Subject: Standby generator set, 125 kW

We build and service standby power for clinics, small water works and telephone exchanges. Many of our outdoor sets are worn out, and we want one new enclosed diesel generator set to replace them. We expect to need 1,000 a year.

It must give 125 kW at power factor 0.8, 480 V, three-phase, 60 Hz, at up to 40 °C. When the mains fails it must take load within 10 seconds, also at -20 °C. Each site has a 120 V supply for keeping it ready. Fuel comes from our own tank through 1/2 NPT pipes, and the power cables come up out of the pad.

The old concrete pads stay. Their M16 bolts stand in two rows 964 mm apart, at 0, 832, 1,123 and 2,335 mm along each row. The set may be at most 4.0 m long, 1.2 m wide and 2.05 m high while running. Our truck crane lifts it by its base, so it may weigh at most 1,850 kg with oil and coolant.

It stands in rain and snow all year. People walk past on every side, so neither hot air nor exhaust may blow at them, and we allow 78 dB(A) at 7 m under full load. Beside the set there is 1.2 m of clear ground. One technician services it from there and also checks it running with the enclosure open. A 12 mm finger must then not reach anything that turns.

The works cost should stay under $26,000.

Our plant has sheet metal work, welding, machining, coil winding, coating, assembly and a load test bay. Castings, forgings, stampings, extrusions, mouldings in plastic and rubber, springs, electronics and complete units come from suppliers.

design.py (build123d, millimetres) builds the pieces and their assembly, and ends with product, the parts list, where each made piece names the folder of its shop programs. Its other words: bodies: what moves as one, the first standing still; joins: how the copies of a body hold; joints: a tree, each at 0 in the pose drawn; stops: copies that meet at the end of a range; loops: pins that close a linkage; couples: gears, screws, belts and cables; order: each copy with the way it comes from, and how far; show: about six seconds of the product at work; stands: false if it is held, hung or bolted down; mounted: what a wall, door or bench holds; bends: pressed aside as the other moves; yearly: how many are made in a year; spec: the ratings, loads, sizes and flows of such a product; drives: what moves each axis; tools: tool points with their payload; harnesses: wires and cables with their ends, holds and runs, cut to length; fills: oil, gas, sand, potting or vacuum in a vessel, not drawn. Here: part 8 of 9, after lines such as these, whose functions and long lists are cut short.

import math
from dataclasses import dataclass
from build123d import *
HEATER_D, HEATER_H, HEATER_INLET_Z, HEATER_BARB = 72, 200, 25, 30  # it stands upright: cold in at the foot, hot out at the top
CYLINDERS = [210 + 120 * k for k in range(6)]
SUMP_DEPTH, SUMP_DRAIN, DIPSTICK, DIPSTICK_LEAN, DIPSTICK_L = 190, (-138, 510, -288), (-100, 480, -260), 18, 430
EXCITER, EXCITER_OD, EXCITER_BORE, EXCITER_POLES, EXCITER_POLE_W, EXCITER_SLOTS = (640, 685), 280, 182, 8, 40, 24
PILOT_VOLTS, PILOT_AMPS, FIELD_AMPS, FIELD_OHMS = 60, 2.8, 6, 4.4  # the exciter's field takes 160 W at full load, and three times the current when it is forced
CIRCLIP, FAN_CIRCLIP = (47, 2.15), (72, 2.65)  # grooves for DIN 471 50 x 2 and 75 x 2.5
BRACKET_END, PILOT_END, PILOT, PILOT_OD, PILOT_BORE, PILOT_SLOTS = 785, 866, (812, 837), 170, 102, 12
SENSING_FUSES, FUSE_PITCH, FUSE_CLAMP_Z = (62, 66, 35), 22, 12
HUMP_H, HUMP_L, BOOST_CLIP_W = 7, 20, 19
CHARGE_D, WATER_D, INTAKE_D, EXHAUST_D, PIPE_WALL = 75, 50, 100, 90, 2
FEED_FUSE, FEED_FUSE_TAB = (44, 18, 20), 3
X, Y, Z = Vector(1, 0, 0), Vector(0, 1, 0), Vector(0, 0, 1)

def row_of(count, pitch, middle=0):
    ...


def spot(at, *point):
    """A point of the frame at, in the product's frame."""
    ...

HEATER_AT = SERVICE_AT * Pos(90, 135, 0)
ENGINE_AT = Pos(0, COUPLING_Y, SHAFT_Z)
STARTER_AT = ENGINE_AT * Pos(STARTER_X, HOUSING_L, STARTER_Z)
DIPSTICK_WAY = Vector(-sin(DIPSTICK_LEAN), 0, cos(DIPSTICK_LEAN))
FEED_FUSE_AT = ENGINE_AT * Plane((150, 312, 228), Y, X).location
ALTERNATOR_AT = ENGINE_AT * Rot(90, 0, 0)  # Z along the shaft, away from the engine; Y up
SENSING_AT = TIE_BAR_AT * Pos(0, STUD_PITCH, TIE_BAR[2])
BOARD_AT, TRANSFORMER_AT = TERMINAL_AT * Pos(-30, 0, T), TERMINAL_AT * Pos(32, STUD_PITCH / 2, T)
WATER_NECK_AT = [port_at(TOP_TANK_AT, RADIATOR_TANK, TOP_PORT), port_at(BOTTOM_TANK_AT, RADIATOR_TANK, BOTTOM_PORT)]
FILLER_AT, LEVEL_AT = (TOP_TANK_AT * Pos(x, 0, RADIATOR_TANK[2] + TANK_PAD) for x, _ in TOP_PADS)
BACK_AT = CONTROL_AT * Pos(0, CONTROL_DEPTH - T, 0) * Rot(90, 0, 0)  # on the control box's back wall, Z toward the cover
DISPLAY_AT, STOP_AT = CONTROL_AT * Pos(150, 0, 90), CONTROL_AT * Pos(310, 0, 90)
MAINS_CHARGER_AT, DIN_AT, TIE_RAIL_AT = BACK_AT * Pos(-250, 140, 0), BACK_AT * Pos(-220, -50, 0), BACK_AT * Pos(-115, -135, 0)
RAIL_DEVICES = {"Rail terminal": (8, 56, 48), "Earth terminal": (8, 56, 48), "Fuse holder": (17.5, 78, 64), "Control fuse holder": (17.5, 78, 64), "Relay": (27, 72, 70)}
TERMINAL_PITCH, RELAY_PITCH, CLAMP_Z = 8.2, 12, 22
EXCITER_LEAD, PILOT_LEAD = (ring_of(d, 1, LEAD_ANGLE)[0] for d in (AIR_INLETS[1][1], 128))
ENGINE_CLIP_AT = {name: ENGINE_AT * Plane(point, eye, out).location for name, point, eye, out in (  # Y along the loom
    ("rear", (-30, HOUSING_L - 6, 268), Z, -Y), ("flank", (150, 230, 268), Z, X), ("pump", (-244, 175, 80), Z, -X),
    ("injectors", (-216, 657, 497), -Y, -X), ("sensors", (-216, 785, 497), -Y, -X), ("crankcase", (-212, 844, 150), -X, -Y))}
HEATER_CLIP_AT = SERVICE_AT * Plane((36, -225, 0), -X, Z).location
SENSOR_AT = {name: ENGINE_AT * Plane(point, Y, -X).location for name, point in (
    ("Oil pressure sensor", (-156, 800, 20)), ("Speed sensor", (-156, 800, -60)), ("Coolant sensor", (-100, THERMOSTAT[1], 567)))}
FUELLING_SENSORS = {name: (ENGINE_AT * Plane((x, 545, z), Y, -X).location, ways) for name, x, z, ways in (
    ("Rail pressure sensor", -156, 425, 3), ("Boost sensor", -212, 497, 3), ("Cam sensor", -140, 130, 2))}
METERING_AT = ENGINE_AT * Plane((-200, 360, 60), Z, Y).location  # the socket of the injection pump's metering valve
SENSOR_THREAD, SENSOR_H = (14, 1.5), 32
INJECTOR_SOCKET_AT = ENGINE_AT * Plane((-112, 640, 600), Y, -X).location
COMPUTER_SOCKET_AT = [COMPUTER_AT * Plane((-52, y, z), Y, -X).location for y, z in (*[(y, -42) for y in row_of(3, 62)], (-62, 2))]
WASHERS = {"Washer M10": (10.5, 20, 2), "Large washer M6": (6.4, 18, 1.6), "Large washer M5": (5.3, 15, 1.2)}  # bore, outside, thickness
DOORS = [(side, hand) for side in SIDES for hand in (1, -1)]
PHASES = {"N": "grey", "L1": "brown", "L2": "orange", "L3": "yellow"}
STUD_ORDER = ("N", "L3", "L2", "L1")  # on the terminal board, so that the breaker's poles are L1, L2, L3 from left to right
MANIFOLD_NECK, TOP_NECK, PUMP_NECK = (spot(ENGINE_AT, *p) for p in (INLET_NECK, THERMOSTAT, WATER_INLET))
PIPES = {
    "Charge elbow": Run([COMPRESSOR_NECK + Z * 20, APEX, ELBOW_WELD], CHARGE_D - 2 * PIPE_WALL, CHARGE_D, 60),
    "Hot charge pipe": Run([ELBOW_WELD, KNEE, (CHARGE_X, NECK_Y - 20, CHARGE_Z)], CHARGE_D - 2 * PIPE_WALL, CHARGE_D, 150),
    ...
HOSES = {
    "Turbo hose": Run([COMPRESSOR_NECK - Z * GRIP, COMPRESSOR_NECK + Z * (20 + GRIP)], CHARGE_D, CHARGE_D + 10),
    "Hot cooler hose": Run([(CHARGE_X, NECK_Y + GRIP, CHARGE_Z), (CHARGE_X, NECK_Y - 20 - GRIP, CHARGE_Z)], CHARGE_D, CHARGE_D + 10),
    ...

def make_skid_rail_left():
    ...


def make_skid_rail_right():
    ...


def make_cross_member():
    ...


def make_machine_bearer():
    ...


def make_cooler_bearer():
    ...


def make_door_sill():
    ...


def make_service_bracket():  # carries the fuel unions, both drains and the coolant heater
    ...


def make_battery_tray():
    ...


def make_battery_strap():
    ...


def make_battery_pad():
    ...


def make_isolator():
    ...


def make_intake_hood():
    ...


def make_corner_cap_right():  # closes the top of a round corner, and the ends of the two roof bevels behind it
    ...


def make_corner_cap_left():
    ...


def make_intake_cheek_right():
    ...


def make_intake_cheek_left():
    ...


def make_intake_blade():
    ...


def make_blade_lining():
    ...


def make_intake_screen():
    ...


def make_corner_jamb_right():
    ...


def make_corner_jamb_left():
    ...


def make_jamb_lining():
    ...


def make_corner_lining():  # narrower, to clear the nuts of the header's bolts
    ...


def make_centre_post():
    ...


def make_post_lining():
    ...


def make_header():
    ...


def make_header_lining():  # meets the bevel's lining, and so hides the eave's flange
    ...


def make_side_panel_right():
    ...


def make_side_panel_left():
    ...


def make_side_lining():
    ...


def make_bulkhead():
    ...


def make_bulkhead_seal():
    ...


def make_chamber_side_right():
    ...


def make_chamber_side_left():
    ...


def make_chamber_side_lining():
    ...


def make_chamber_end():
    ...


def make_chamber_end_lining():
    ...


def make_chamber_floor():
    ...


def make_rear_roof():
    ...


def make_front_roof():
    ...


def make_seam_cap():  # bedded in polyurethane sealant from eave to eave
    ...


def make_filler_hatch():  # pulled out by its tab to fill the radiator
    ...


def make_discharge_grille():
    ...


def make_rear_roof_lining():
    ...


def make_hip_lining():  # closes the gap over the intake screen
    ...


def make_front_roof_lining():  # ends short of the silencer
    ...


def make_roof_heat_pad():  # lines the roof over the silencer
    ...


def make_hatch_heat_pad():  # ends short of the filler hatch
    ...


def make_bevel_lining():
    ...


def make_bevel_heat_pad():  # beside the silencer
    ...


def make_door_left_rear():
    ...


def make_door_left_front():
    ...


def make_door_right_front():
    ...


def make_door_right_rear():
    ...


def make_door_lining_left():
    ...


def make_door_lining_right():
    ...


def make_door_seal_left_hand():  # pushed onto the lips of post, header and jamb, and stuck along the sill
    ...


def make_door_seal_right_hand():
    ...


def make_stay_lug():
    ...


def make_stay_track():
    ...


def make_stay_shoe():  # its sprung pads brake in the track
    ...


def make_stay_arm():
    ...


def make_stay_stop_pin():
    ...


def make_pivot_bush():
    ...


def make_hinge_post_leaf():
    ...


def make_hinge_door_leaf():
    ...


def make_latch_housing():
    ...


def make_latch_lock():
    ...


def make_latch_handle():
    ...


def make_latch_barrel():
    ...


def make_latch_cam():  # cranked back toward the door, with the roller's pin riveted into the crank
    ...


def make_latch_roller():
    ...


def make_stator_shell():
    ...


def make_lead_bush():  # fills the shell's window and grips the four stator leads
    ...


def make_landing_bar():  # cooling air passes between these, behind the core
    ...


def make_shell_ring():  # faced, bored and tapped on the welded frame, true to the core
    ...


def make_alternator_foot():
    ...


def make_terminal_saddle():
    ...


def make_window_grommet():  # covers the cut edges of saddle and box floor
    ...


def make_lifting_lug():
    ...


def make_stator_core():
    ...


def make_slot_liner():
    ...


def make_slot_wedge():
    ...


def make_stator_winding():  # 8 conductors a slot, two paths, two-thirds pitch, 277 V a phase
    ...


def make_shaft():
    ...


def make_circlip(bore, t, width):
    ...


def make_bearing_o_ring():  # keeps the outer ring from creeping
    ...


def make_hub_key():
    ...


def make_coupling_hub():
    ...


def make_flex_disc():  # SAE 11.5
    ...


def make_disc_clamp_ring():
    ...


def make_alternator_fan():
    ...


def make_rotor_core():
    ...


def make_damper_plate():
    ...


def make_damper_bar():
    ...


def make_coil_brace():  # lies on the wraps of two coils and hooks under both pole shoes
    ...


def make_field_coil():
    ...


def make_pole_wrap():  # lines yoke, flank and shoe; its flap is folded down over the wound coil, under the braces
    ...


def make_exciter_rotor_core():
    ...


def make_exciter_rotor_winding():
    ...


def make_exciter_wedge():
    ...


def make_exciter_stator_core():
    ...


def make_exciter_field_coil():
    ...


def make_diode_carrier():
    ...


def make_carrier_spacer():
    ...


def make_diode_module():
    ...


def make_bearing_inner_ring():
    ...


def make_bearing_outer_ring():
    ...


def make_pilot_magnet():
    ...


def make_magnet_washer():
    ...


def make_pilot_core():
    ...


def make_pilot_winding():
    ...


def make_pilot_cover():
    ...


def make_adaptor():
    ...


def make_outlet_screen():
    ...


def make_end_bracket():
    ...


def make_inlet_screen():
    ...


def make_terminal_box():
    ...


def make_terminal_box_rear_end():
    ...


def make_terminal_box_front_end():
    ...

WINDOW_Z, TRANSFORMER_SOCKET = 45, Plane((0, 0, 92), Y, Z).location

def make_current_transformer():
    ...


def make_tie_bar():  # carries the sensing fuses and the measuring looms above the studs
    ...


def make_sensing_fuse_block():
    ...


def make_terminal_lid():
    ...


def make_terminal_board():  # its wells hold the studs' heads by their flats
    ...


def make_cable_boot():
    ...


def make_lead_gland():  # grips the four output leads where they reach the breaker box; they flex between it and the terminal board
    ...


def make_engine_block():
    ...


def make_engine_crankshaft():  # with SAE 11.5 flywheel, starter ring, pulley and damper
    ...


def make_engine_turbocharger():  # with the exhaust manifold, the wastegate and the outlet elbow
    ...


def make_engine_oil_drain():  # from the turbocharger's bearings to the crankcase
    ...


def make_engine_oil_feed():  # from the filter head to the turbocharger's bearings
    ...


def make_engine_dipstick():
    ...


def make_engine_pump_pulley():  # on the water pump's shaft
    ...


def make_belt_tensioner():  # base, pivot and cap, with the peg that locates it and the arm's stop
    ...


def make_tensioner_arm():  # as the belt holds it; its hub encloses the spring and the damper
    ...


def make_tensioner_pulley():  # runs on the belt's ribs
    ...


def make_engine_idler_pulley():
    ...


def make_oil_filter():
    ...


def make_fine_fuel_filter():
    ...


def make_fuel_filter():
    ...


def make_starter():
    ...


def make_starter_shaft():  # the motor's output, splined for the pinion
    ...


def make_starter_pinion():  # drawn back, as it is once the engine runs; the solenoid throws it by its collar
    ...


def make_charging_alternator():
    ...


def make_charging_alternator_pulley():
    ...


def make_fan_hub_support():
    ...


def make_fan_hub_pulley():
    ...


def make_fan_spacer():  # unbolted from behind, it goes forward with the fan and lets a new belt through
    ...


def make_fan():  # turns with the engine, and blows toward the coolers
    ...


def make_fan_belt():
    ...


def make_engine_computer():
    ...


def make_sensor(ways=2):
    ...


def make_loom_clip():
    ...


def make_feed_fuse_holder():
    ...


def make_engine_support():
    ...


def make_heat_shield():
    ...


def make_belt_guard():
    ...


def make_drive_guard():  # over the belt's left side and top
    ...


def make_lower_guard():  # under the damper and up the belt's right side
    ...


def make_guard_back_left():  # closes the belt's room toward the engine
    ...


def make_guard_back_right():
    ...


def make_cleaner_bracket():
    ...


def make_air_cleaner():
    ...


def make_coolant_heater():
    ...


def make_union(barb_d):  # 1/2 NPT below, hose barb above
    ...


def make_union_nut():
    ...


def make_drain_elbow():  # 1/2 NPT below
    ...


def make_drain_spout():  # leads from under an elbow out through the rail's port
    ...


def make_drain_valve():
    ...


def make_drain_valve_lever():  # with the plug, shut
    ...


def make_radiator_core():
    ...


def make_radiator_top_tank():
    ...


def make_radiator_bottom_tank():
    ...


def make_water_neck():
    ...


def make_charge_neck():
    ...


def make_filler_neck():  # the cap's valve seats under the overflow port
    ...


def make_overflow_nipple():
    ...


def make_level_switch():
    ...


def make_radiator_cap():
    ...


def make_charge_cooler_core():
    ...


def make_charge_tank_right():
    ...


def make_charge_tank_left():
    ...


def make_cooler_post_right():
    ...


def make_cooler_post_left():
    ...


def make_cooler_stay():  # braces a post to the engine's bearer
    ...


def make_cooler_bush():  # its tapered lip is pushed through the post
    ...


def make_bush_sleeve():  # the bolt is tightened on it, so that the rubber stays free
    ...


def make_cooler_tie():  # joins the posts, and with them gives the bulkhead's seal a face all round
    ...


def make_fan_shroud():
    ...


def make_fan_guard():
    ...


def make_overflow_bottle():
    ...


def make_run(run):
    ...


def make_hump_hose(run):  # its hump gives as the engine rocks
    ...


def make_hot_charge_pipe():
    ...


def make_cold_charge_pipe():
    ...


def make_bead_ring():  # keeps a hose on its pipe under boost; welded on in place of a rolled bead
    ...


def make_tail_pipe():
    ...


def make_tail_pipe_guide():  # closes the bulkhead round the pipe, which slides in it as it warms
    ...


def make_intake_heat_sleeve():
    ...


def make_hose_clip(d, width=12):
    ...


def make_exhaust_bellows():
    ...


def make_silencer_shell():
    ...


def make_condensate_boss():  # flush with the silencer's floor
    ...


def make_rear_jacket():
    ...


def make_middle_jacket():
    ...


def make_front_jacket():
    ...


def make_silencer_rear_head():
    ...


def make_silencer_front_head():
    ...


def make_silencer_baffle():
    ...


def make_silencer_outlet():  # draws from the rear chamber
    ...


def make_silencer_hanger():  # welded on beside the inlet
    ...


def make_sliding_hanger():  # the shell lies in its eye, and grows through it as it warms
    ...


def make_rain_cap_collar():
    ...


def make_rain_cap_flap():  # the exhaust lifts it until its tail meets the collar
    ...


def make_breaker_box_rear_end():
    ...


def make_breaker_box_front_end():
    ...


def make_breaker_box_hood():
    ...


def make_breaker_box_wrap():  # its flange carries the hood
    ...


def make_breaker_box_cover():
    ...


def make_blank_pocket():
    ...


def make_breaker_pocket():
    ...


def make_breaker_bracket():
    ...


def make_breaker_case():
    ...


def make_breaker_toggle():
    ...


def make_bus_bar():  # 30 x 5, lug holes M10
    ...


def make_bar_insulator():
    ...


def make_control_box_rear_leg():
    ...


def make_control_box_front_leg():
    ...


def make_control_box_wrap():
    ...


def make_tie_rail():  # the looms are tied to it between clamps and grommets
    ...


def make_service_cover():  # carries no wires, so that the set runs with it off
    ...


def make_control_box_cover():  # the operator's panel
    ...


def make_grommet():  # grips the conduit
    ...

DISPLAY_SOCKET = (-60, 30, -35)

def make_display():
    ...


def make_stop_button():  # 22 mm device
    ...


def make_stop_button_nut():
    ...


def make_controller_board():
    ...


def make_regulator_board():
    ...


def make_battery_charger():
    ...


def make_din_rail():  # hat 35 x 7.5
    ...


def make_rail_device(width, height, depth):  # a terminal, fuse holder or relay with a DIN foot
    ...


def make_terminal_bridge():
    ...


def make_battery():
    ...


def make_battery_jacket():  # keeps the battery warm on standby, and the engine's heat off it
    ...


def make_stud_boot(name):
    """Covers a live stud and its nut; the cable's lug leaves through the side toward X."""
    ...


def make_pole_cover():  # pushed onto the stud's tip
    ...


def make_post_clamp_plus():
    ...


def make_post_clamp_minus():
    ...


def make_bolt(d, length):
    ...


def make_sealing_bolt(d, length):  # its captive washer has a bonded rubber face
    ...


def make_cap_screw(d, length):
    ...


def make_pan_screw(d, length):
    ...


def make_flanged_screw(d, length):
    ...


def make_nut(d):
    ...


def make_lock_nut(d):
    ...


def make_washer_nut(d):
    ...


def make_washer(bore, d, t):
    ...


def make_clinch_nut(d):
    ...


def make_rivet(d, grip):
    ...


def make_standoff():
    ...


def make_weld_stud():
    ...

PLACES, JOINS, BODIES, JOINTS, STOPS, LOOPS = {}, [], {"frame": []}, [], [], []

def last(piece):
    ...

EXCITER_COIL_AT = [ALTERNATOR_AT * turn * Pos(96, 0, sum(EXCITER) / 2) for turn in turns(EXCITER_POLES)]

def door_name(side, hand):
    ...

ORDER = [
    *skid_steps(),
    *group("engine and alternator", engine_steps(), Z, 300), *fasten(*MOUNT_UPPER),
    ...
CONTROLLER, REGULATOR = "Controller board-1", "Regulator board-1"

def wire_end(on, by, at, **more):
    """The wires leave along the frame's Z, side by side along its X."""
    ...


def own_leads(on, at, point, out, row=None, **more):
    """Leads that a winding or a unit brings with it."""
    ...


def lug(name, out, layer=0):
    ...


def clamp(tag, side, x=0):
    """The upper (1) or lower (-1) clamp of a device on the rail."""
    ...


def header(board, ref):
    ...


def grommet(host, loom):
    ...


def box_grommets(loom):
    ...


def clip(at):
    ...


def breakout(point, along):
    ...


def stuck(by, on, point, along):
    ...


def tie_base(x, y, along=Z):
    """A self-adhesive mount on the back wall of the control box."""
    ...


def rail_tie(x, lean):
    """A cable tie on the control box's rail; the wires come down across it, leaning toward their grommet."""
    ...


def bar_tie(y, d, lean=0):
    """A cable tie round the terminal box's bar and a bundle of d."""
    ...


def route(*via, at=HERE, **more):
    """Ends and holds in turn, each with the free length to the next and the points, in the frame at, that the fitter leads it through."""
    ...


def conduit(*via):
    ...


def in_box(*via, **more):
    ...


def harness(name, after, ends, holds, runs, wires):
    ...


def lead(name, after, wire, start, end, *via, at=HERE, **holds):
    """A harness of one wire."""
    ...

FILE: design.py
def alternator_looms():
    at, after, box = ALTERNATOR_AT, "Cable boot-1", "Terminal box rear end"
    coil = lambda k, side: own_leads(f"Exciter field coil-{k + 1}", EXCITER_COIL_AT[k], (14, 12 * side, (EXCITER[1] - EXCITER[0]) / 2 + 16), Z)
    fuse = lambda side, y: wire_end("Sensing fuse block-1", "ferrule", SENSING_AT * Plane((side * SENSING_FUSES[0] / 2, y, FUSE_CLAMP_Z), Y, X * side).location, pitch=FUSE_PITCH)
    lines = STUD_ORDER[1:]
    return [
        # Each coil starts on its side 1 and finishes on its side -1; like ends are linked, so that the poles alternate
        *[lead(f"Exciter link {n}", last("Exciter field coil"), (f"F{n}", "1 mm2 PTFE", FIELD_AMPS), *[coil((n + k) % EXCITER_POLES, (-1) ** n) for k in (3, 4)], 98) for n in range(1, EXCITER_POLES)],
        harness("Pilot loom", after, {"pilot": own_leads("Pilot winding-1", at, (*PILOT_LEAD, PILOT[1] + 14), Z, Y), "regulator": header(REGULATOR, "J1")},
                {"cover": grommet("Pilot cover", "pilot"), **box_grommets("pilot"), "base": tie_base(350, -90)},
                [route("pilot", 16, "cover"), conduit("cover", 420, "box"), route("box", 135, "base", 105, "regulator", cover="twisted")],
                [[f"P{n}", f"pilot.{n}", f"regulator.{n}", "1 mm2 violet 600 V", PILOT_AMPS] for n in (1, 2, 3)]),
        harness("Exciter loom", after, {"first": coil(3, 1), "last": coil(4, 1), "regulator": header(REGULATOR, "J2")},
                {"fork": breakout(spot(at, *EXCITER_LEAD, 755), Y), "screen": grommet("Inlet screen", "exciter"), **box_grommets("exciter"), "base": tie_base(270, -90)},
                [route("first", 66, "fork"), route("last", 84, "fork"), route("fork", 31, "screen"), conduit("screen", 360, "box"), route("box", 135, "base", 105, "regulator", cover="twisted")],
                [["F+", "first.1", "regulator.1", "1 mm2 red 600 V", FIELD_AMPS], ["F-", "last.1", "regulator.2", "1 mm2 blue 600 V", FIELD_AMPS]]),
        *[lead(f"Sensing tap {net}", after, (net, f"2.5 mm2 {PHASES[net]} silicone 600 V", 0.1), lug(net, Y, 2), fuse(1, y), length)
          for net, y, length in zip(lines, row_of(3, FUSE_PITCH), (125, 115, 125))],
        harness("Voltage loom", after, {"N": lug("N", X + Y, 2), "fuses": fuse(-1, 0), "controller": header(CONTROLLER, "J6")},
                {"bar": bar_tie(-75, 6, -45), "wall": grommet(box, "voltage"), **box_grommets("voltage")},
                [route("N", 130, "wall"), route("fuses", 165, "bar", 95, "wall", cover="ties"), conduit("wall", 335, "box"), route("box", 135, "controller")],
                [[net, f"fuses.{STUD_ORDER.index(net)}" if n else "N.1", f"controller.{n + 1}", f"1 mm2 {colour} 600 V", 0.1] for n, (net, colour) in enumerate(PHASES.items())]),
        harness("Current loom", after, {"transformer": wire_end("Current transformer-1", "Deutsch 6", TRANSFORMER_AT * TRANSFORMER_SOCKET), "controller": {**header(CONTROLLER, "J5"), "fitted_in_place": True}},
                {"bar": bar_tie(-30, 7.5, 45), "wall": grommet(box, "current"), **box_grommets("current")},
                [route("transformer", 155, "bar", 125, "wall", cover="ties"), conduit("wall", 245, "box"), route("box", 140, "controller", cover="ties")],
                [*[[f"CT{n}", f"transformer.{STUD_ORDER.index(net)}", f"controller.{n}", "0.75 mm2 white", 0.1] for n, net in enumerate(PHASES) if n],
                 *[["MID", f"transformer.{n}", f"controller.{n}", "0.75 mm2 white", 0.1] for n in (4, 5, 6)]]),
    ]

def engine_looms():
    after, clips = "@minus pole", {name: clip(at) for name, at in ENGINE_CLIP_AT.items()}
    computer = lambda k, ways, **more: wire_end("Engine computer-1", f"Deutsch {ways}", COMPUTER_SOCKET_AT[k], **more)
    sensors = {name.split()[0].lower(): wire_end(f"{name}-1", "Deutsch 2", at * Pos(0, 0, SENSOR_H), keyed=key) for (name, at), key in zip({**SENSOR_AT, "Level switch": LEVEL_AT}.items(), "ABCD")}
    fuelling = {name.split()[0].lower(): wire_end(f"{name}-1", f"Deutsch {ways}", at * Pos(0, 0, SENSOR_H), keyed=key) for (name, (at, ways)), key in zip(FUELLING_SENSORS.items(), "ABE")}
    fuelling["valve"] = wire_end("Engine block-1", "Deutsch 2", METERING_AT, keyed="F")
    fuelling_pins = [(name, pin) for name, ways in zip(fuelling, (3, 3, 2, 2)) for pin in range(1, ways + 1)]
    fuse = lambda end: own_leads("Feed fuse holder-1", FEED_FUSE_AT, (end * FEED_FUSE[0] / 2, 0, FEED_FUSE[2] / 2), X * end)
    return [
        lead("Fuse lead", after, ("B+", "4 mm2 red flex", 18), lug("starter", Z - X * 2, 2), fuse(1), 165),
        harness("Starter loom", after, {"plus": clamp("P1", -1), "minus": clamp("M2", -1), "relay": clamp("K2", -1, RELAY_PITCH / 2),
                                        "fuse": fuse(-1), "earth": lug("starter earth", Z * 3 - X * 2, 1), "solenoid": lug("solenoid", -X)},
                {**box_grommets("starter"), "rear": clips["rear"], "flank": clips["flank"], "rail": rail_tie(-25, -45),
                 "holder": stuck("tape", "Feed fuse holder-1", spot(FEED_FUSE_AT, 0, FEED_FUSE[1] / 2 + 5, FEED_FUSE[2] / 2), Y),
                 "yoke": stuck("tape", "Starter-1", spot(STARTER_AT * Rot(0, -25, 0), 0, 270, 58), Y)},
                [route("plus", 135, "box"), route("minus", 140, "box"), route("relay", 55, "rail", 110, "box"),
                 conduit("box", 285, "leg", 565, (-280, 1270, 700), (-170, 1430, 775), "rear", 310, (150, 1460, 785), "flank"),
                 route("flank", 95, "fuse"), route("flank", 100, "holder", 125, "yoke", cover="braid"), route("yoke", 65, "solenoid"), route("yoke", 150, (190, 1815, 684), "earth")],
                [["B+", "fuse.1", "plus.1", "4 mm2 red flex", 18], ["GND", "earth.1", "minus.1", "4 mm2 black flex", 7], ["CRANK", "relay.1", "solenoid.1", "2.5 mm2 white flex", 10]]),
        harness("Engine loom", after, {"relay": clamp("K1", -1, -RELAY_PITCH / 2), "minus": clamp("M1", -1), "controller": header(CONTROLLER, "J2"), "computer": computer(0, 4, fitted_in_place=True)},
                {**box_grommets("engine"), "base": tie_base(5, -35), "minus rail": rail_tie(-62, 55), "bus rail": rail_tie(65, -45), "pump": clips["pump"]},
                [route("relay", 130, "box"), in_box("minus", 97, (-222, -112, 10), "minus rail", 105, "box"),
                 route("controller", 120, "base", 120, "bus rail", 115, "box", cover="twisted"),
                 conduit("box", 415, (-345, 880, 570), "leg", 435, "pump", 505, (-280, 1700, 610), (-295, 1860, 690), "computer")],
                [["RUN", "relay.1", "computer.1", "AWG14 red", 5], ["GND", "minus.1", "computer.2", "AWG14 black", 5],
                 ["CANH", "controller.1", "computer.3", "0.5 mm2 yellow", 0.1], ["CANL", "controller.2", "computer.4", "0.5 mm2 green", 0.1]]),
        harness("Injector loom", after, {"computer": computer(1, 8, keyed="A"), "head": wire_end("Engine block-1", "Deutsch 8", INJECTOR_SOCKET_AT)}, {"clip": clips["injectors"]},
                [conduit("computer", 300, (-265, 1980, 800), "clip", 148, "head")],
                [[net, f"computer.{n}", f"head.{n}", "1 mm2 grey", 2] for n, net in enumerate([*[f"INJ{k + 1}" for k in range(len(CYLINDERS))], "BANK1", "BANK2"], 1)]),
        harness("Sensor loom", after, {"computer": computer(2, 8, keyed="B"), **sensors},
                {"fork": breakout((-262, 2100, 738), Y), "case": clips["crankcase"], "low": breakout((-252, 2155, 560), -Z), "clip": clips["sensors"],
                 "hose": stuck("tape", "Top hose-1", spot(WATER_NECK_AT[0], 0, 0, 130) - X * (HOSES["Top hose"].d / 2 + 3), Y),
                 "riser": stuck("tape", "Top hose-1", TOP_NECK + Z * 70 - X * (HOSES["Top hose"].d / 2 + 3), Z)},
                [route("computer", 85, "fork", cover="braid"), conduit("fork", 130, "case"), route("case", 100, "low", 145, "speed", cover="braid"), route("low", 65, "oil", cover="braid"),
                 conduit("fork", 275, "clip"), route("clip", 140, "coolant", cover="braid"), route("clip", 280, "riser", 430, "hose", 275, (-130, 2630, 1520), "level", cover="braid")],
                [[f"{name.upper()}{pin}", f"computer.{2 * k + pin}", f"{name}.{pin}", f"0.75 mm2 {colour}", 0.1] for k, name in enumerate(sensors) for pin, colour in ((1, "blue"), (2, "black"))]),
        harness("Fuelling loom", after, {"computer": computer(3, 12), **fuelling},
                {"fork": breakout((-255, 1885, 790), Z), "high": breakout((-255, 1880, 890), Z), "low": breakout((-250, 1875, 665), -Z),
                 "tube": stuck("tape", "Engine block-1", spot(ENGINE_AT, *DIPSTICK) + DIPSTICK_WAY * 340 - X * 9, Y)},
                [route("computer", 55, "fork", 105, "high", 130, "boost", cover="braid"), route("high", 60, "rail", cover="braid"),
                 route("fork", 130, "low", 140, "tube", 100, "valve", cover="braid"), route("low", 70, "cam", cover="braid")],
                [[f"{name.upper()}{pin}", f"computer.{n}", f"{name}.{pin}", "0.75 mm2 white", 1.5 if name == "valve" else 0.1] for n, (name, pin) in enumerate(fuelling_pins, 1)]),
        harness("Heater cord", after, {"heater": own_leads("Coolant heater-1", HEATER_AT, (0, -HEATER_D / 2, 90), -Y, X), **{net: clamp(f"{net}2", -1) for net in ("L", "N", "PE")}},
                {**box_grommets("heater"), "clip": clip(HEATER_CLIP_AT)},
                [conduit("heater", 365, (-420, 1750, 200), "clip", 495, "leg", 540, "box"), *[route("box", 135, net) for net in ("L", "N", "PE")]],
                [["SITE L", "L.1", "heater.1", "2.5 mm2 black", 12.5], ["SITE N", "N.1", "heater.2", "2.5 mm2 white", 12.5], ["PE", "PE.1", "heater.3", "2.5 mm2 green-yellow"]]),
    ]


def cabinet_wiring():
    after = last("Terminal bridge")
    charger = lambda x: own_leads("Battery charger-1", MAINS_CHARGER_AT, (x, -55, CLAMP_Z), -Y, X)
    return [
        lead("Mains link", after, ("SITE L", "2.5 mm2 black", 14), clamp("F1", 1), clamp("L1", 1), 57),
        lead("Control feed", after, ("B+", "AWG12 red flex", 1), clamp("P2", -1), clamp("F2", -1), 56),
        lead("Engine feed", after, ("B+", "AWG12 red flex", 15), clamp("P2", 1), clamp("F3", 1), 95, (-196, 20, 10), at=BACK_AT),
        harness("Relay feed", after, {"fuse": clamp("F3", -1), "run": clamp("K1", -1, RELAY_PITCH / 2), "start": clamp("K2", -1, -RELAY_PITCH / 2)}, {},
                [in_box("fuse", 66, (-160, -112, 10), "run"), in_box("fuse", 100, (-150, -125, 10), "start")],
                [["ENGINE", "fuse.1", "run.1", "AWG14 red", 5], ["ENGINE", "fuse.1", "start.1", "AWG14 red", 10]]),
        harness("Charger mains", after, {"charger": charger(-22), "L": clamp("L2", 1), "N": clamp("N1", 1), "PE": clamp("PE1", 1)}, {}, [route("charger", 110, net) for net in ("L", "N", "PE")],
                [["SITE L", "L.1", "charger.1", "AWG14 black", 1], ["SITE N", "N.1", "charger.2", "AWG14 white", 1], ["PE", "PE.1", "charger.3", "AWG14 green-yellow"]]),
        harness("Charger output", after, {"charger": charger(17), "minus": clamp("M1", 1), "plus": clamp("P1", 1)}, {}, [route("charger", 110, pole) for pole in ("minus", "plus")],
                [["GND", "charger.1", "minus.1", "AWG12 black flex", 6], ["B+", "charger.2", "plus.1", "AWG12 red flex", 6]]),
        harness("Controller supply", after, {"controller": header(CONTROLLER, "J1"), "fuse": clamp("F2", 1), "minus": clamp("M2", 1)},
                {"base": tie_base(-85, 60, Y), "fork": breakout(spot(BACK_AT, -160, 50, 45), Y)},
                [route("controller", 120, "base", 95, "fork", cover="twisted"), route("fork", 75, "fuse"), route("fork", 115, "minus")],
                [["BAT", "fuse.1", "controller.1", "1 mm2 red", 1], ["GND", "minus.1", "controller.2", "1 mm2 black", 1]]),
        harness("Relay coils", after, {"controller": header(CONTROLLER, "J4"), "K1": clamp("K1", 1), "K2": clamp("K2", 1)}, {"fork": breakout(spot(BACK_AT, -85, 28, 40), Y)},
                [route("controller", 120, "fork", cover="ties"), route("fork", 90, "K1"), route("fork", 60, "K2")],
                [[net, f"controller.{pin}", f"K{k}.{n}", "0.75 mm2 blue", 0.15] for k in (1, 2) for n, (net, pin) in enumerate((("SAFE", k), (f"K{k}", k + 2)), 1)]),
        harness("Regulator link", after, {"controller": header(CONTROLLER, "J7"), "regulator": header(REGULATOR, "J3")}, {"base": tie_base(205, 85)},
                [route("controller", 115, "base", 150, "regulator", cover="twisted")],
                [["PWM", "controller.1", "regulator.1", "AWG22 white 600 V", 0.01], ["GND", "controller.2", "regulator.2", "AWG22 black 600 V", 0.01]]),
        harness("Cover loom", after, {"controller": header(CONTROLLER, "J3"), "display": wire_end("Display-1", "Micro-Fit 2x2", DISPLAY_AT * Plane(DISPLAY_SOCKET, X, Y).location),
                                      "stop": wire_end("Stop button-1", "screw", STOP_AT * Plane((0, 48, 0), X, Y).location, pitch=10)}, {},
                [route("controller", 240, "display", cover="twisted"), in_box("controller", 440, (160, 160, 85), "stop", cover="twisted")],
                [[net, f"controller.{pin}", end, f"0.5 mm2 {colour}", 0.3] for net, pin, end, colour in (
                    ("+12V", 1, "display.1", "red"), ("GND", 2, "display.2", "black"), ("CANH", 3, "display.3", "yellow"), ("CANL", 6, "display.4", "green"),
                    ("+12V", 4, "stop.1", "red"), ("SAFE", 5, "stop.2", "blue"))]),
    ]


if __name__ == "__main__":
    def copies(name, piece):
        return [at * piece for at in PLACES[name]]

    assembly = Compound(children=[
        *copies("Skid rail left", make_skid_rail_left()),  # Skid rail left
        *copies("Machine bearer", make_machine_bearer()),  # Machine bearer
        *copies("Skid rail right", make_skid_rail_right()),  # Skid rail right
        *copies("Door sill", make_door_sill()),  # Door sill
        *copies("Service bracket", make_service_bracket()),  # Service bracket
        *copies("Cross member", make_cross_member()),  # Cross member
        *copies("Cooler bearer", make_cooler_bearer()),  # Cooler bearer
        *copies("Battery tray", make_battery_tray()),  # Battery tray
        *copies("Isolator", make_isolator()),  # Isolator
        *copies("Fuel union", make_union(10)),  # Fuel union
        *copies("Drain elbow", make_drain_elbow()),  # Drain elbow
        *copies("Drain spout", make_drain_spout()),  # Drain spout
        *copies("Breather union", make_union(16)),  # Breather union
        *copies("Drain valve", make_drain_valve()),  # Drain valve
        *copies("Drain valve lever", make_drain_valve_lever()),  # Drain valve lever
        *copies("Oil drain hose", make_run(HOSES["Oil drain hose"])),  # Oil drain hose
        *copies("Coolant drain hose", make_run(HOSES["Coolant drain hose"])),  # Coolant drain hose
        *copies("Union nut", make_union_nut()),  # Union nut
        *copies("Coolant heater", make_coolant_heater()),  # Coolant heater
        *copies("Engine block", make_engine_block()),  # Engine block
        *copies("Engine crankshaft", make_engine_crankshaft()),  # Engine crankshaft
        *copies("Engine turbocharger", make_engine_turbocharger()),  # Engine turbocharger
        *copies("Engine oil drain", make_engine_oil_drain()),  # Engine oil drain
        *copies("Engine oil feed", make_engine_oil_feed()),  # Engine oil feed
        *copies("Engine dipstick", make_engine_dipstick()),  # Engine dipstick
        *copies("Engine pump pulley", make_engine_pump_pulley()),  # Engine pump pulley
        *copies("Engine idler pulley", make_engine_idler_pulley()),  # Engine idler pulley
        *copies("Engine support", make_engine_support()),  # Engine support
        *copies("Starter", make_starter()),  # Starter
        *copies("Starter shaft", make_starter_shaft()),  # Starter shaft
        *copies("Starter pinion", make_starter_pinion()),  # Starter pinion
        *copies("Charging alternator", make_charging_alternator()),  # Charging alternator
        *copies("Charging alternator pulley", make_charging_alternator_pulley()),  # Charging alternator pulley
        *copies("Fan hub support", make_fan_hub_support()),  # Fan hub support
        *copies("Fan hub pulley", make_fan_hub_pulley()),  # Fan hub pulley
        *copies("Fan spacer", make_fan_spacer()),  # Fan spacer
        *copies("Fan belt", make_fan_belt()),  # Fan belt
        *copies("Belt guard", make_belt_guard()),  # Belt guard
        *copies("Drive guard", make_drive_guard()),  # Drive guard
        *copies("Lower guard", make_lower_guard()),  # Lower guard
        *copies("Guard back left", make_guard_back_left()),  # Guard back left
        *copies("Guard back right", make_guard_back_right()),  # Guard back right
        *copies("Belt tensioner", make_belt_tensioner()),  # Belt tensioner
        *copies("Tensioner arm", make_tensioner_arm()),  # Tensioner arm
        *copies("Tensioner pulley", make_tensioner_pulley()),  # Tensioner pulley
        *copies("Fan", make_fan()),  # Fan
        *copies("Oil filter", make_oil_filter()),  # Oil filter
        *copies("Fuel filter", make_fuel_filter()),  # Fuel filter
        *copies("Fine fuel filter", make_fine_fuel_filter()),  # Fine fuel filter
        *copies("Engine computer", make_engine_computer()),  # Engine computer
        *copies("Oil pressure sensor", make_sensor()),  # Oil pressure sensor
        *copies("Speed sensor", make_sensor()),  # Speed sensor
        *copies("Coolant sensor", make_sensor()),  # Coolant sensor
        *copies("Rail pressure sensor", make_sensor(3)),  # Rail pressure sensor
        *copies("Boost sensor", make_sensor(3)),  # Boost sensor
        *copies("Cam sensor", make_sensor()),  # Cam sensor
        *copies("Loom clip", make_loom_clip()),  # Loom clip
        *copies("Feed fuse holder", make_feed_fuse_holder()),  # Feed fuse holder
        *copies("Stator shell", make_stator_shell()),  # Stator shell
        *copies("Landing bar", make_landing_bar()),  # Landing bar
        *copies("Slot liner", make_slot_liner()),  # Slot liner
        *copies("Slot wedge", make_slot_wedge()),  # Slot wedge
        *copies("Shell ring", make_shell_ring()),  # Shell ring
        *copies("Alternator foot", make_alternator_foot()),  # Alternator foot
        *copies("Terminal saddle", make_terminal_saddle()),  # Terminal saddle
        *copies("Lifting lug", make_lifting_lug()),  # Lifting lug
        *copies("Lead bush", make_lead_bush()),  # Lead bush
        *copies("Stator core", make_stator_core()),  # Stator core
        *copies("Stator winding", make_stator_winding()),  # Stator winding
        *copies("Adaptor", make_adaptor()),  # Adaptor
        *copies("Shaft", make_shaft()),  # Shaft
        *copies("Rotor core", make_rotor_core()),  # Rotor core
        *copies("Damper plate", make_damper_plate()),  # Damper plate
        *copies("Damper bar", make_damper_bar()),  # Damper bar
        *copies("Coil brace", make_coil_brace()),  # Coil brace
        *copies("Field coil", make_field_coil()),  # Field coil
        *copies("Pole wrap", make_pole_wrap()),  # Pole wrap
        *copies("Exciter rotor core", make_exciter_rotor_core()),  # Exciter rotor core
        *copies("Exciter rotor winding", make_exciter_rotor_winding()),  # Exciter rotor winding
        *copies("Exciter wedge", make_exciter_wedge()),  # Exciter wedge
        *copies("Diode carrier", make_diode_carrier()),  # Diode carrier
        *copies("Carrier spacer", make_carrier_spacer()),  # Carrier spacer
        *copies("Circlip", make_circlip(CIRCLIP[0], 2, 5)),  # Circlip
        *copies("Fan circlip", make_circlip(FAN_CIRCLIP[0], 2.5, 7)),  # Fan circlip
        *copies("Bearing O-ring", make_bearing_o_ring()),  # Bearing O-ring
        *copies("Diode module", make_diode_module()),  # Diode module
        *copies("Reverse diode module", make_diode_module()),  # Reverse diode module
        *copies("Bearing inner ring", make_bearing_inner_ring()),  # Bearing inner ring
        *copies("Bearing outer ring", make_bearing_outer_ring()),  # Bearing outer ring
        *copies("Alternator fan", make_alternator_fan()),  # Alternator fan
        *copies("Hub key", make_hub_key()),  # Hub key
        *copies("Coupling hub", make_coupling_hub()),  # Coupling hub
        *copies("Flex disc", make_flex_disc()),  # Flex disc
        *copies("Disc clamp ring", make_disc_clamp_ring()),  # Disc clamp ring
        *copies("End bracket", make_end_bracket()),  # End bracket
        *copies("Exciter stator core", make_exciter_stator_core()),  # Exciter stator core
        *copies("Exciter field coil", make_exciter_field_coil()),  # Exciter field coil
        *copies("Pilot core", make_pilot_core()),  # Pilot core
        *copies("Pilot winding", make_pilot_winding()),  # Pilot winding
        *copies("Pilot magnet", make_pilot_magnet()),  # Pilot magnet
        *copies("Magnet washer", make_magnet_washer()),  # Magnet washer
        *copies("Inlet screen", make_inlet_screen()),  # Inlet screen
        *copies("Pilot cover", make_pilot_cover()),  # Pilot cover
        *copies("Terminal box", make_terminal_box()),  # Terminal box
        *copies("Terminal box rear end", make_terminal_box_rear_end()),  # Terminal box rear end
        *copies("Terminal box front end", make_terminal_box_front_end()),  # Terminal box front end
        *copies("Current transformer", make_current_transformer()),  # Current transformer
        *copies("Sensing fuse block", make_sensing_fuse_block()),  # Sensing fuse block
        *copies("Tie bar", make_tie_bar()),  # Tie bar
        *copies("Window grommet", make_window_grommet()),  # Window grommet
        *copies("Terminal board", make_terminal_board()),  # Terminal board
        *copies("Outlet screen", make_outlet_screen()),  # Outlet screen
        *copies("Cleaner bracket", make_cleaner_bracket()),  # Cleaner bracket
        *copies("Air cleaner", make_air_cleaner()),  # Air cleaner
        *copies("Intake hose", make_run(HOSES["Intake hose"])),  # Intake hose
        *copies("Breather hose", make_run(HOSES["Breather hose"])),  # Breather hose
        *copies("Intake heat sleeve", make_intake_heat_sleeve()),  # Intake heat sleeve
        *copies("Radiator core", make_radiator_core()),  # Radiator core
        *copies("Radiator top tank", make_radiator_top_tank()),  # Radiator top tank
        *copies("Radiator bottom tank", make_radiator_bottom_tank()),  # Radiator bottom tank
        *copies("Radiator cap", make_radiator_cap()),  # Radiator cap
        *copies("Water neck", make_water_neck()),  # Water neck
        *copies("Charge neck", make_charge_neck()),  # Charge neck
        *copies("Filler neck", make_filler_neck()),  # Filler neck
        *copies("Overflow nipple", make_overflow_nipple()),  # Overflow nipple
        *copies("Level switch", make_level_switch()),  # Level switch
        *copies("Cooler post left", make_cooler_post_left()),  # Cooler post left
        *copies("Cooler post right", make_cooler_post_right()),  # Cooler post right
        *copies("Cooler tie", make_cooler_tie()),  # Cooler tie
        *copies("Cooler stay", make_cooler_stay()),  # Cooler stay
        *copies("Cooler bush", make_cooler_bush()),  # Cooler bush
        *copies("Bush sleeve", make_bush_sleeve()),  # Bush sleeve
        *copies("Charge cooler core", make_charge_cooler_core()),  # Charge cooler core
        *copies("Charge tank left", make_charge_tank_left()),  # Charge tank left
        *copies("Charge tank right", make_charge_tank_right()),  # Charge tank right
        *copies("Fan shroud", make_fan_shroud()),  # Fan shroud
        *copies("Overflow bottle", make_overflow_bottle()),  # Overflow bottle
        *copies("Overflow hose", make_run(HOSES["Overflow hose"])),  # Overflow hose
        *copies("Fan guard", make_fan_guard()),  # Fan guard
        *copies("Top hose", make_run(HOSES["Top hose"])),  # Top hose
        *copies("Bottom hose", make_run(HOSES["Bottom hose"])),  # Bottom hose
        *copies("Hot cooler hose", make_hump_hose(HOSES["Hot cooler hose"])),  # Hot cooler hose
        *copies("Hot charge pipe", make_hot_charge_pipe()),  # Hot charge pipe
        *copies("Bead ring", make_bead_ring()),  # Bead ring
        *copies("Charge elbow", make_run(PIPES["Charge elbow"])),  # Charge elbow
        *copies("Turbo hose", make_hump_hose(HOSES["Turbo hose"])),  # Turbo hose
        *copies("Cold cooler hose", make_hump_hose(HOSES["Cold cooler hose"])),  # Cold cooler hose
        *copies("Cold charge pipe", make_cold_charge_pipe()),  # Cold charge pipe
        *copies("Manifold hose", make_hump_hose(HOSES["Manifold hose"])),  # Manifold hose
        *copies("Heater feed hose", make_run(HOSES["Heater feed hose"])),  # Heater feed hose
        *copies("Heater return hose", make_run(HOSES["Heater return hose"])),  # Heater return hose
        *copies("Fuel feed hose", make_run(HOSES["Fuel feed hose"])),  # Fuel feed hose
        *copies("Fuel return hose", make_run(HOSES["Fuel return hose"])),  # Fuel return hose
        *copies("Exhaust band clamp", make_hose_clip(EXHAUST_D, 60)),  # Exhaust band clamp
        *copies("Exhaust bellows", make_exhaust_bellows()),  # Exhaust bellows
        *copies("Heat shield", make_heat_shield()),  # Heat shield
        *copies("Breaker box wrap", make_breaker_box_wrap()),  # Breaker box wrap
        *copies("Breaker box hood", make_breaker_box_hood()),  # Breaker box hood
        *copies("Breaker box rear end", make_breaker_box_rear_end()),  # Breaker box rear end
        *copies("Breaker box front end", make_breaker_box_front_end()),  # Breaker box front end
        *copies("Breaker bracket", make_breaker_bracket()),  # Breaker bracket
        *copies("Breaker case", make_breaker_case()),  # Breaker case
        *copies("Breaker toggle", make_breaker_toggle()),  # Breaker toggle
        *copies("Bar insulator", make_bar_insulator()),  # Bar insulator
        *copies("Bus bar", make_bus_bar()),  # Bus bar
        *copies("Control box wrap", make_control_box_wrap()),  # Control box wrap
        *copies("Control box rear leg", make_control_box_rear_leg()),  # Control box rear leg
        *copies("Control box front leg", make_control_box_front_leg()),  # Control box front leg
        *copies("Grommet", make_grommet()),  # Grommet
        *copies("Controller board", make_controller_board()),  # Controller board
        *copies("Regulator board", make_regulator_board()),  # Regulator board
        *copies("Battery charger", make_battery_charger()),  # Battery charger
        *copies("DIN rail", make_din_rail()),  # DIN rail
        *copies("Tie rail", make_tie_rail()),  # Tie rail
        *copies("Rail terminal", make_rail_device(*RAIL_DEVICES["Rail terminal"])),  # Rail terminal
        *copies("Earth terminal", make_rail_device(*RAIL_DEVICES["Earth terminal"])),  # Earth terminal
        *copies("Fuse holder", make_rail_device(*RAIL_DEVICES["Fuse holder"])),  # Fuse holder
        *copies("Control fuse holder", make_rail_device(*RAIL_DEVICES["Control fuse holder"])),  # Control fuse holder
        *copies("Terminal bridge", make_terminal_bridge()),  # Terminal bridge
        *copies("Relay", make_rail_device(*RAIL_DEVICES["Relay"])),  # Relay
        *copies("Cable boot", make_cable_boot()),  # Cable boot
        *copies("Lead gland", make_lead_gland()),  # Lead gland
        *copies("Battery", make_battery()),  # Battery
        *copies("Battery strap", make_battery_strap()),  # Battery strap
        *copies("Battery pad", make_battery_pad()),  # Battery pad
        *copies("Post clamp plus", make_post_clamp_plus()),  # Post clamp plus
        *copies("Post clamp minus", make_post_clamp_minus()),  # Post clamp minus
        *copies("Stud boot M8", make_stud_boot("charging")),  # Stud boot M8
        *copies("Stud boot M10", make_stud_boot("starter")),  # Stud boot M10
        *copies("Pole cover", make_pole_cover()),  # Pole cover
        *copies("Battery jacket", make_battery_jacket()),  # Battery jacket
        *copies("Terminal lid", make_terminal_lid()),  # Terminal lid
        *copies("Breaker box cover", make_breaker_box_cover()),  # Breaker box cover
        *copies("Blank pocket", make_blank_pocket()),  # Blank pocket
        *copies("Breaker pocket", make_breaker_pocket()),  # Breaker pocket
        *copies("Control box cover", make_control_box_cover()),  # Control box cover
        *copies("Service cover", make_service_cover()),  # Service cover
        *copies("Display", make_display()),  # Display
        *copies("Stop button", make_stop_button()),  # Stop button
        *copies("Stop button nut", make_stop_button_nut()),  # Stop button nut
        *copies("Intake cheek left", make_intake_cheek_left()),  # Intake cheek left
        *copies("Intake blade", make_intake_blade()),  # Intake blade
        *copies("Intake cheek right", make_intake_cheek_right()),  # Intake cheek right
        *copies("Blade lining", make_blade_lining()),  # Blade lining
        *copies("Intake screen", make_intake_screen()),  # Intake screen
        *copies("Intake hood", make_intake_hood()),  # Intake hood
        *copies("Corner cap left", make_corner_cap_left()),  # Corner cap left
        *copies("Corner cap right", make_corner_cap_right()),  # Corner cap right
        *copies("Corner jamb left", make_corner_jamb_left()),  # Corner jamb left
        *copies("Corner jamb right", make_corner_jamb_right()),  # Corner jamb right
        *copies("Centre post", make_centre_post()),  # Centre post
        *copies("Post lining", make_post_lining()),  # Post lining
        *copies("Side panel left", make_side_panel_left()),  # Side panel left
        *copies("Side lining", make_side_lining()),  # Side lining
        *copies("Header", make_header()),  # Header
        *copies("Header lining", make_header_lining()),  # Header lining
        *copies("Jamb lining", make_jamb_lining()),  # Jamb lining
        *copies("Corner lining", make_corner_lining()),  # Corner lining
        *copies("Side panel right", make_side_panel_right()),  # Side panel right
        *copies("Bulkhead", make_bulkhead()),  # Bulkhead
        *copies("Bulkhead seal", make_bulkhead_seal()),  # Bulkhead seal
        *copies("Chamber side left", make_chamber_side_left()),  # Chamber side left
        *copies("Chamber floor", make_chamber_floor()),  # Chamber floor
        *copies("Chamber side right", make_chamber_side_right()),  # Chamber side right
        *copies("Chamber side lining", make_chamber_side_lining()),  # Chamber side lining
        *copies("Door left rear", make_door_left_rear()),  # Door left rear
        *copies("Door left front", make_door_left_front()),  # Door left front
        *copies("Door right front", make_door_right_front()),  # Door right front
        *copies("Door right rear", make_door_right_rear()),  # Door right rear
        *copies("Latch housing", make_latch_housing()),  # Latch housing
        *copies("Latch lock", make_latch_lock()),  # Latch lock
        *copies("Latch barrel", make_latch_barrel()),  # Latch barrel
        *copies("Latch handle", make_latch_handle()),  # Latch handle
        *copies("Hinge door leaf", make_hinge_door_leaf()),  # Hinge door leaf
        *copies("Hinge post leaf", make_hinge_post_leaf()),  # Hinge post leaf
        *copies("Door lining left", make_door_lining_left()),  # Door lining left
        *copies("Door lining right", make_door_lining_right()),  # Door lining right
        *copies("Latch cam", make_latch_cam()),  # Latch cam
        *copies("Latch roller", make_latch_roller()),  # Latch roller
        *copies("Door seal left-hand", make_door_seal_left_hand()),  # Door seal left-hand
        *copies("Door seal right-hand", make_door_seal_right_hand()),  # Door seal right-hand
        *copies("Stay lug", make_stay_lug()),  # Stay lug
        *copies("Stay track", make_stay_track()),  # Stay track
        *copies("Stay shoe", make_stay_shoe()),  # Stay shoe
        *copies("Stay arm", make_stay_arm()),  # Stay arm
        *copies("Stay stop pin", make_stay_stop_pin()),  # Stay stop pin
        *copies("Pivot bush", make_pivot_bush()),  # Pivot bush
        *copies("Front roof", make_front_roof()),  # Front roof
        *copies("Rear roof", make_rear_roof()),  # Rear roof
        *copies("Seam cap", make_seam_cap()),  # Seam cap
        *copies("Filler hatch", make_filler_hatch()),  # Filler hatch
        *copies("Silencer outlet", make_silencer_outlet()),  # Silencer outlet

        *copies("Silencer baffle", make_silencer_baffle()),  # Silencer baffle
        *copies("Silencer front head", make_silencer_front_head()),  # Silencer front head
        *copies("Silencer shell", make_silencer_shell()),  # Silencer shell
        *copies("Silencer rear head", make_silencer_rear_head()),  # Silencer rear head
        *copies("Silencer inlet", make_run(PIPES["Silencer inlet"])),  # Silencer inlet
        *copies("Silencer hanger", make_silencer_hanger()),  # Silencer hanger
        *copies("Sliding hanger", make_sliding_hanger()),  # Sliding hanger
        *copies("Condensate boss", make_condensate_boss()),  # Condensate boss
        *copies("Rear jacket", make_rear_jacket()),  # Rear jacket
        *copies("Middle jacket", make_middle_jacket()),  # Middle jacket
        *copies("Front jacket", make_front_jacket()),  # Front jacket
        *copies("Rear roof lining", make_rear_roof_lining()),  # Rear roof lining
        *copies("Hip lining", make_hip_lining()),  # Hip lining
        *copies("Front roof lining", make_front_roof_lining()),  # Front roof lining
        *copies("Roof heat pad", make_roof_heat_pad()),  # Roof heat pad
        *copies("Hatch heat pad", make_hatch_heat_pad()),  # Hatch heat pad
        *copies("Bevel lining", make_bevel_lining()),  # Bevel lining
        *copies("Bevel heat pad", make_bevel_heat_pad()),  # Bevel heat pad
        *copies("Tail pipe", make_tail_pipe()),  # Tail pipe
        *copies("Tail pipe guide", make_tail_pipe_guide()),  # Tail pipe guide
        *copies("Rain cap collar", make_rain_cap_collar()),  # Rain cap collar
        *copies("Rain cap flap", make_rain_cap_flap()),  # Rain cap flap
        *copies("Chamber end", make_chamber_end()),  # Chamber end
        *copies("Chamber end lining", make_chamber_end_lining()),  # Chamber end lining
        *copies("Discharge grille", make_discharge_grille()),  # Discharge grille
        *copies("Bolt M10x20", make_bolt(10, 20)),  # Bolt M10x20
        *copies("Bolt M10x25", make_bolt(10, 25)),  # Bolt M10x25
        *copies("Bolt M10x40", make_bolt(10, 40)),  # Bolt M10x40
        *copies("Bolt M10x60", make_bolt(10, 60)),  # Bolt M10x60
        *copies("Bolt M12x20", make_bolt(12, 20)),  # Bolt M12x20
        *copies("Bolt M12x25", make_bolt(12, 25)),  # Bolt M12x25
        *copies("Bolt M4x12", make_bolt(4, 12)),  # Bolt M4x12
        *copies("Bolt M5x10", make_bolt(5, 10)),  # Bolt M5x10
        *copies("Bolt M6x12", make_bolt(6, 12)),  # Bolt M6x12
        *copies("Bolt M6x16", make_bolt(6, 16)),  # Bolt M6x16
        *copies("Bolt M6x25", make_bolt(6, 25)),  # Bolt M6x25
        *copies("Bolt M6x35", make_bolt(6, 35)),  # Bolt M6x35
        *copies("Bolt M6x90", make_bolt(6, 90)),  # Bolt M6x90
        *copies("Bolt M8x12", make_bolt(8, 12)),  # Bolt M8x12
        *copies("Bolt M8x16", make_bolt(8, 16)),  # Bolt M8x16
        *copies("Bolt M8x20", make_bolt(8, 20)),  # Bolt M8x20
        *copies("Bolt M8x25", make_bolt(8, 25)),  # Bolt M8x25
        *copies("Sealing bolt M6x16", make_sealing_bolt(6, 16)),  # Sealing bolt M6x16
        *copies("Cap screw M10x30", make_cap_screw(10, 30)),  # Cap screw M10x30
        *copies("Clinch nut M4", make_clinch_nut(4)),  # Clinch nut M4
        *copies("Clinch nut M5", make_clinch_nut(5)),  # Clinch nut M5
        *copies("Clinch nut M6", make_clinch_nut(6)),  # Clinch nut M6
        *copies("Flanged screw M6x12", make_flanged_screw(6, 12)),  # Flanged screw M6x12
        *copies("Hose clip 110", make_hose_clip(110)),  # Hose clip 110
        *copies("Hose clip 17", make_hose_clip(17)),  # Hose clip 17
        *copies("Hose clip 24", make_hose_clip(24)),  # Hose clip 24
        *copies("Hose clip 60", make_hose_clip(60)),  # Hose clip 60
        *copies("Hose clip 85", make_hose_clip(85, BOOST_CLIP_W)),  # Hose clip 85
        *copies("Brass nut M10", make_nut(10)),  # Brass nut M10
        *copies("Nut M6", make_nut(6)),  # Nut M6
        *copies("Lock nut M4", make_lock_nut(4)),  # Lock nut M4
        *copies("Lock nut M8", make_lock_nut(8)),  # Lock nut M8
        *copies("Lock nut M10", make_lock_nut(10)),  # Lock nut M10
        *copies("Washer nut M5", make_washer_nut(5)),  # Washer nut M5
        *copies("Washer nut M8", make_washer_nut(8)),  # Washer nut M8
        *copies("Washer nut M10", make_washer_nut(10)),  # Washer nut M10
        *copies("Pan screw M4x12", make_pan_screw(4, 12)),  # Pan screw M4x12
        *copies("Pan screw M4x40", make_pan_screw(4, 40)),  # Pan screw M4x40
        *copies("Pan screw M4x8", make_pan_screw(4, 8)),  # Pan screw M4x8
        *copies("Pan screw M5x12", make_pan_screw(5, 12)),  # Pan screw M5x12
        *copies("Pan screw M5x8", make_pan_screw(5, 8)),  # Pan screw M5x8
        *copies("Rivet 4x4", make_rivet(4, 4)),  # Rivet 4x4
        *copies("Standoff M4x14", make_standoff()),  # Standoff M4x14
        *copies("Terminal stud M10x35", make_bolt(10, 35)),  # Terminal stud M10x35
        *copies("Terminal stud M10x45", make_bolt(10, 45)),  # Terminal stud M10x45
        *copies("Washer M10", make_washer(*WASHERS["Washer M10"])),  # Washer M10
        *copies("Large washer M6", make_washer(*WASHERS["Large washer M6"])),  # Large washer M6
        *copies("Large washer M5", make_washer(*WASHERS["Large washer M5"])),  # Large washer M5
        *copies("Steel weld stud M5x12", make_weld_stud()),  # Steel weld stud M5x12
        *copies("Weld stud M5x12", make_weld_stud()),  # Weld stud M5x12
    ])

# ---------------------------------------------------------------- product
GREEN, ENGINE_GREEN, BLACK, STEEL = "#40a29d paint", "#235a55 paint", "#17171b paint", "zinc steel"
STANDARD = {"Bolt": "ISO4017", "Terminal stud": "ISO4017", "Cap screw": "ISO4762", "Pan screw": "ISO7045", "Nut": "ISO4032", "Brass nut": "ISO4032", "Lock nut": "ISO7040",
            "Washer": "ISO7089", "Clinch nut": "CLINCH", "Rivet": "RIVET", "Standoff": "STANDOFF"}
ENGINE = "diesel engine, six cylinders in line, 6.7 L, turbocharged, 155 kW at 1800 rpm"
HINGE, LATCH = "surface hinge 62 x 52, rear fixing, 180 degrees", "flush quarter-turn latch with detent and key lock"
BREAKER_NAME = "moulded-case circuit breaker, 3 poles, 480 V 200 A 18 kA"
ROLLER_CAM, RAIN_CAP = "cranked roller cam 82 for square 8", "hinged exhaust rain cap 90"
DOOR_STAY, STARTER = "friction door stay with track, sprung brake shoe 150 N and arm 280", "starter motor with solenoid 12 V 3 kW"
CHARGING, FAN_HUB = "self-exciting charging alternator 14 V 95 A", "fan drive hub with sealed bearing and pulley"
TENSIONER_NAME, VALVE = "automatic belt tensioner 45 N m with spring, friction damper and ribbed pulley 74", "quarter-turn drain valve M18 x 1.5 to barb 16, with detent"


def made(material, finish, *names):
    return {name: {"folder": name.lower().replace(" ", "_"), "material": material, "finish": finish} for name in names}


def bought(name, material, finish, grams=None, **more):
    return {"bought": name, "material": material, "finish": finish, **({"grams": grams} if grams else {}), **more}


def thread(male, d, pitch, start, way, length):
    return [{"male": male, "d": d, "pitch": pitch, "from": list(start), "to": list(Vector(start) + way * length)}]


def swing(parts, value):
    return {f"{door_name(*door)} {parts}": value for door in DOORS}


PIECES = {
    **made("mild steel S235", BLACK, "Skid rail left", "Skid rail right", "Cross member", "Machine bearer", "Cooler bearer", "Door sill", "Service bracket", "Battery tray",
           "Battery strap", "Engine support", "Cleaner bracket", "Cooler post left", "Cooler post right", "Cooler tie", "Cooler stay", "Tie bar"),
    **made("mild steel S235", "#303033 paint", "Silencer shell", "Silencer rear head", "Silencer front head", "Silencer baffle", "Silencer outlet", "Silencer hanger", "Sliding hanger", "Tail pipe"),
    **made("aluminium 5052-H32", GREEN, "Intake hood", "Corner cap left", "Corner cap right", "Corner jamb left", "Corner jamb right", "Centre post", "Header",
           "Side panel left", "Side panel right", "Stay lug", "Chamber side left", "Chamber side right", "Chamber end", "Chamber floor",
           "Rear roof", "Front roof", "Seam cap", "Discharge grille", "Door left rear", "Door left front", "Door right front", "Door right rear"),
    **made("aluminium 5052-H32", "#25262d paint", "Intake cheek left", "Intake cheek right", "Intake blade", "Intake screen", "Bulkhead"),
    **made("ceramic fibre board", "#2e2e33 paint", "Roof heat pad", "Hatch heat pad", "Bevel heat pad"),
    **made("foam", "#19191e plastic", "Blade lining", "Post lining", "Header lining", "Side lining", "Chamber side lining", "Chamber end lining", "Rear roof lining", "Front roof lining",
           "Bevel lining", "Hip lining", "Door lining left", "Door lining right", "Jamb lining", "Corner lining", "Bulkhead seal"),
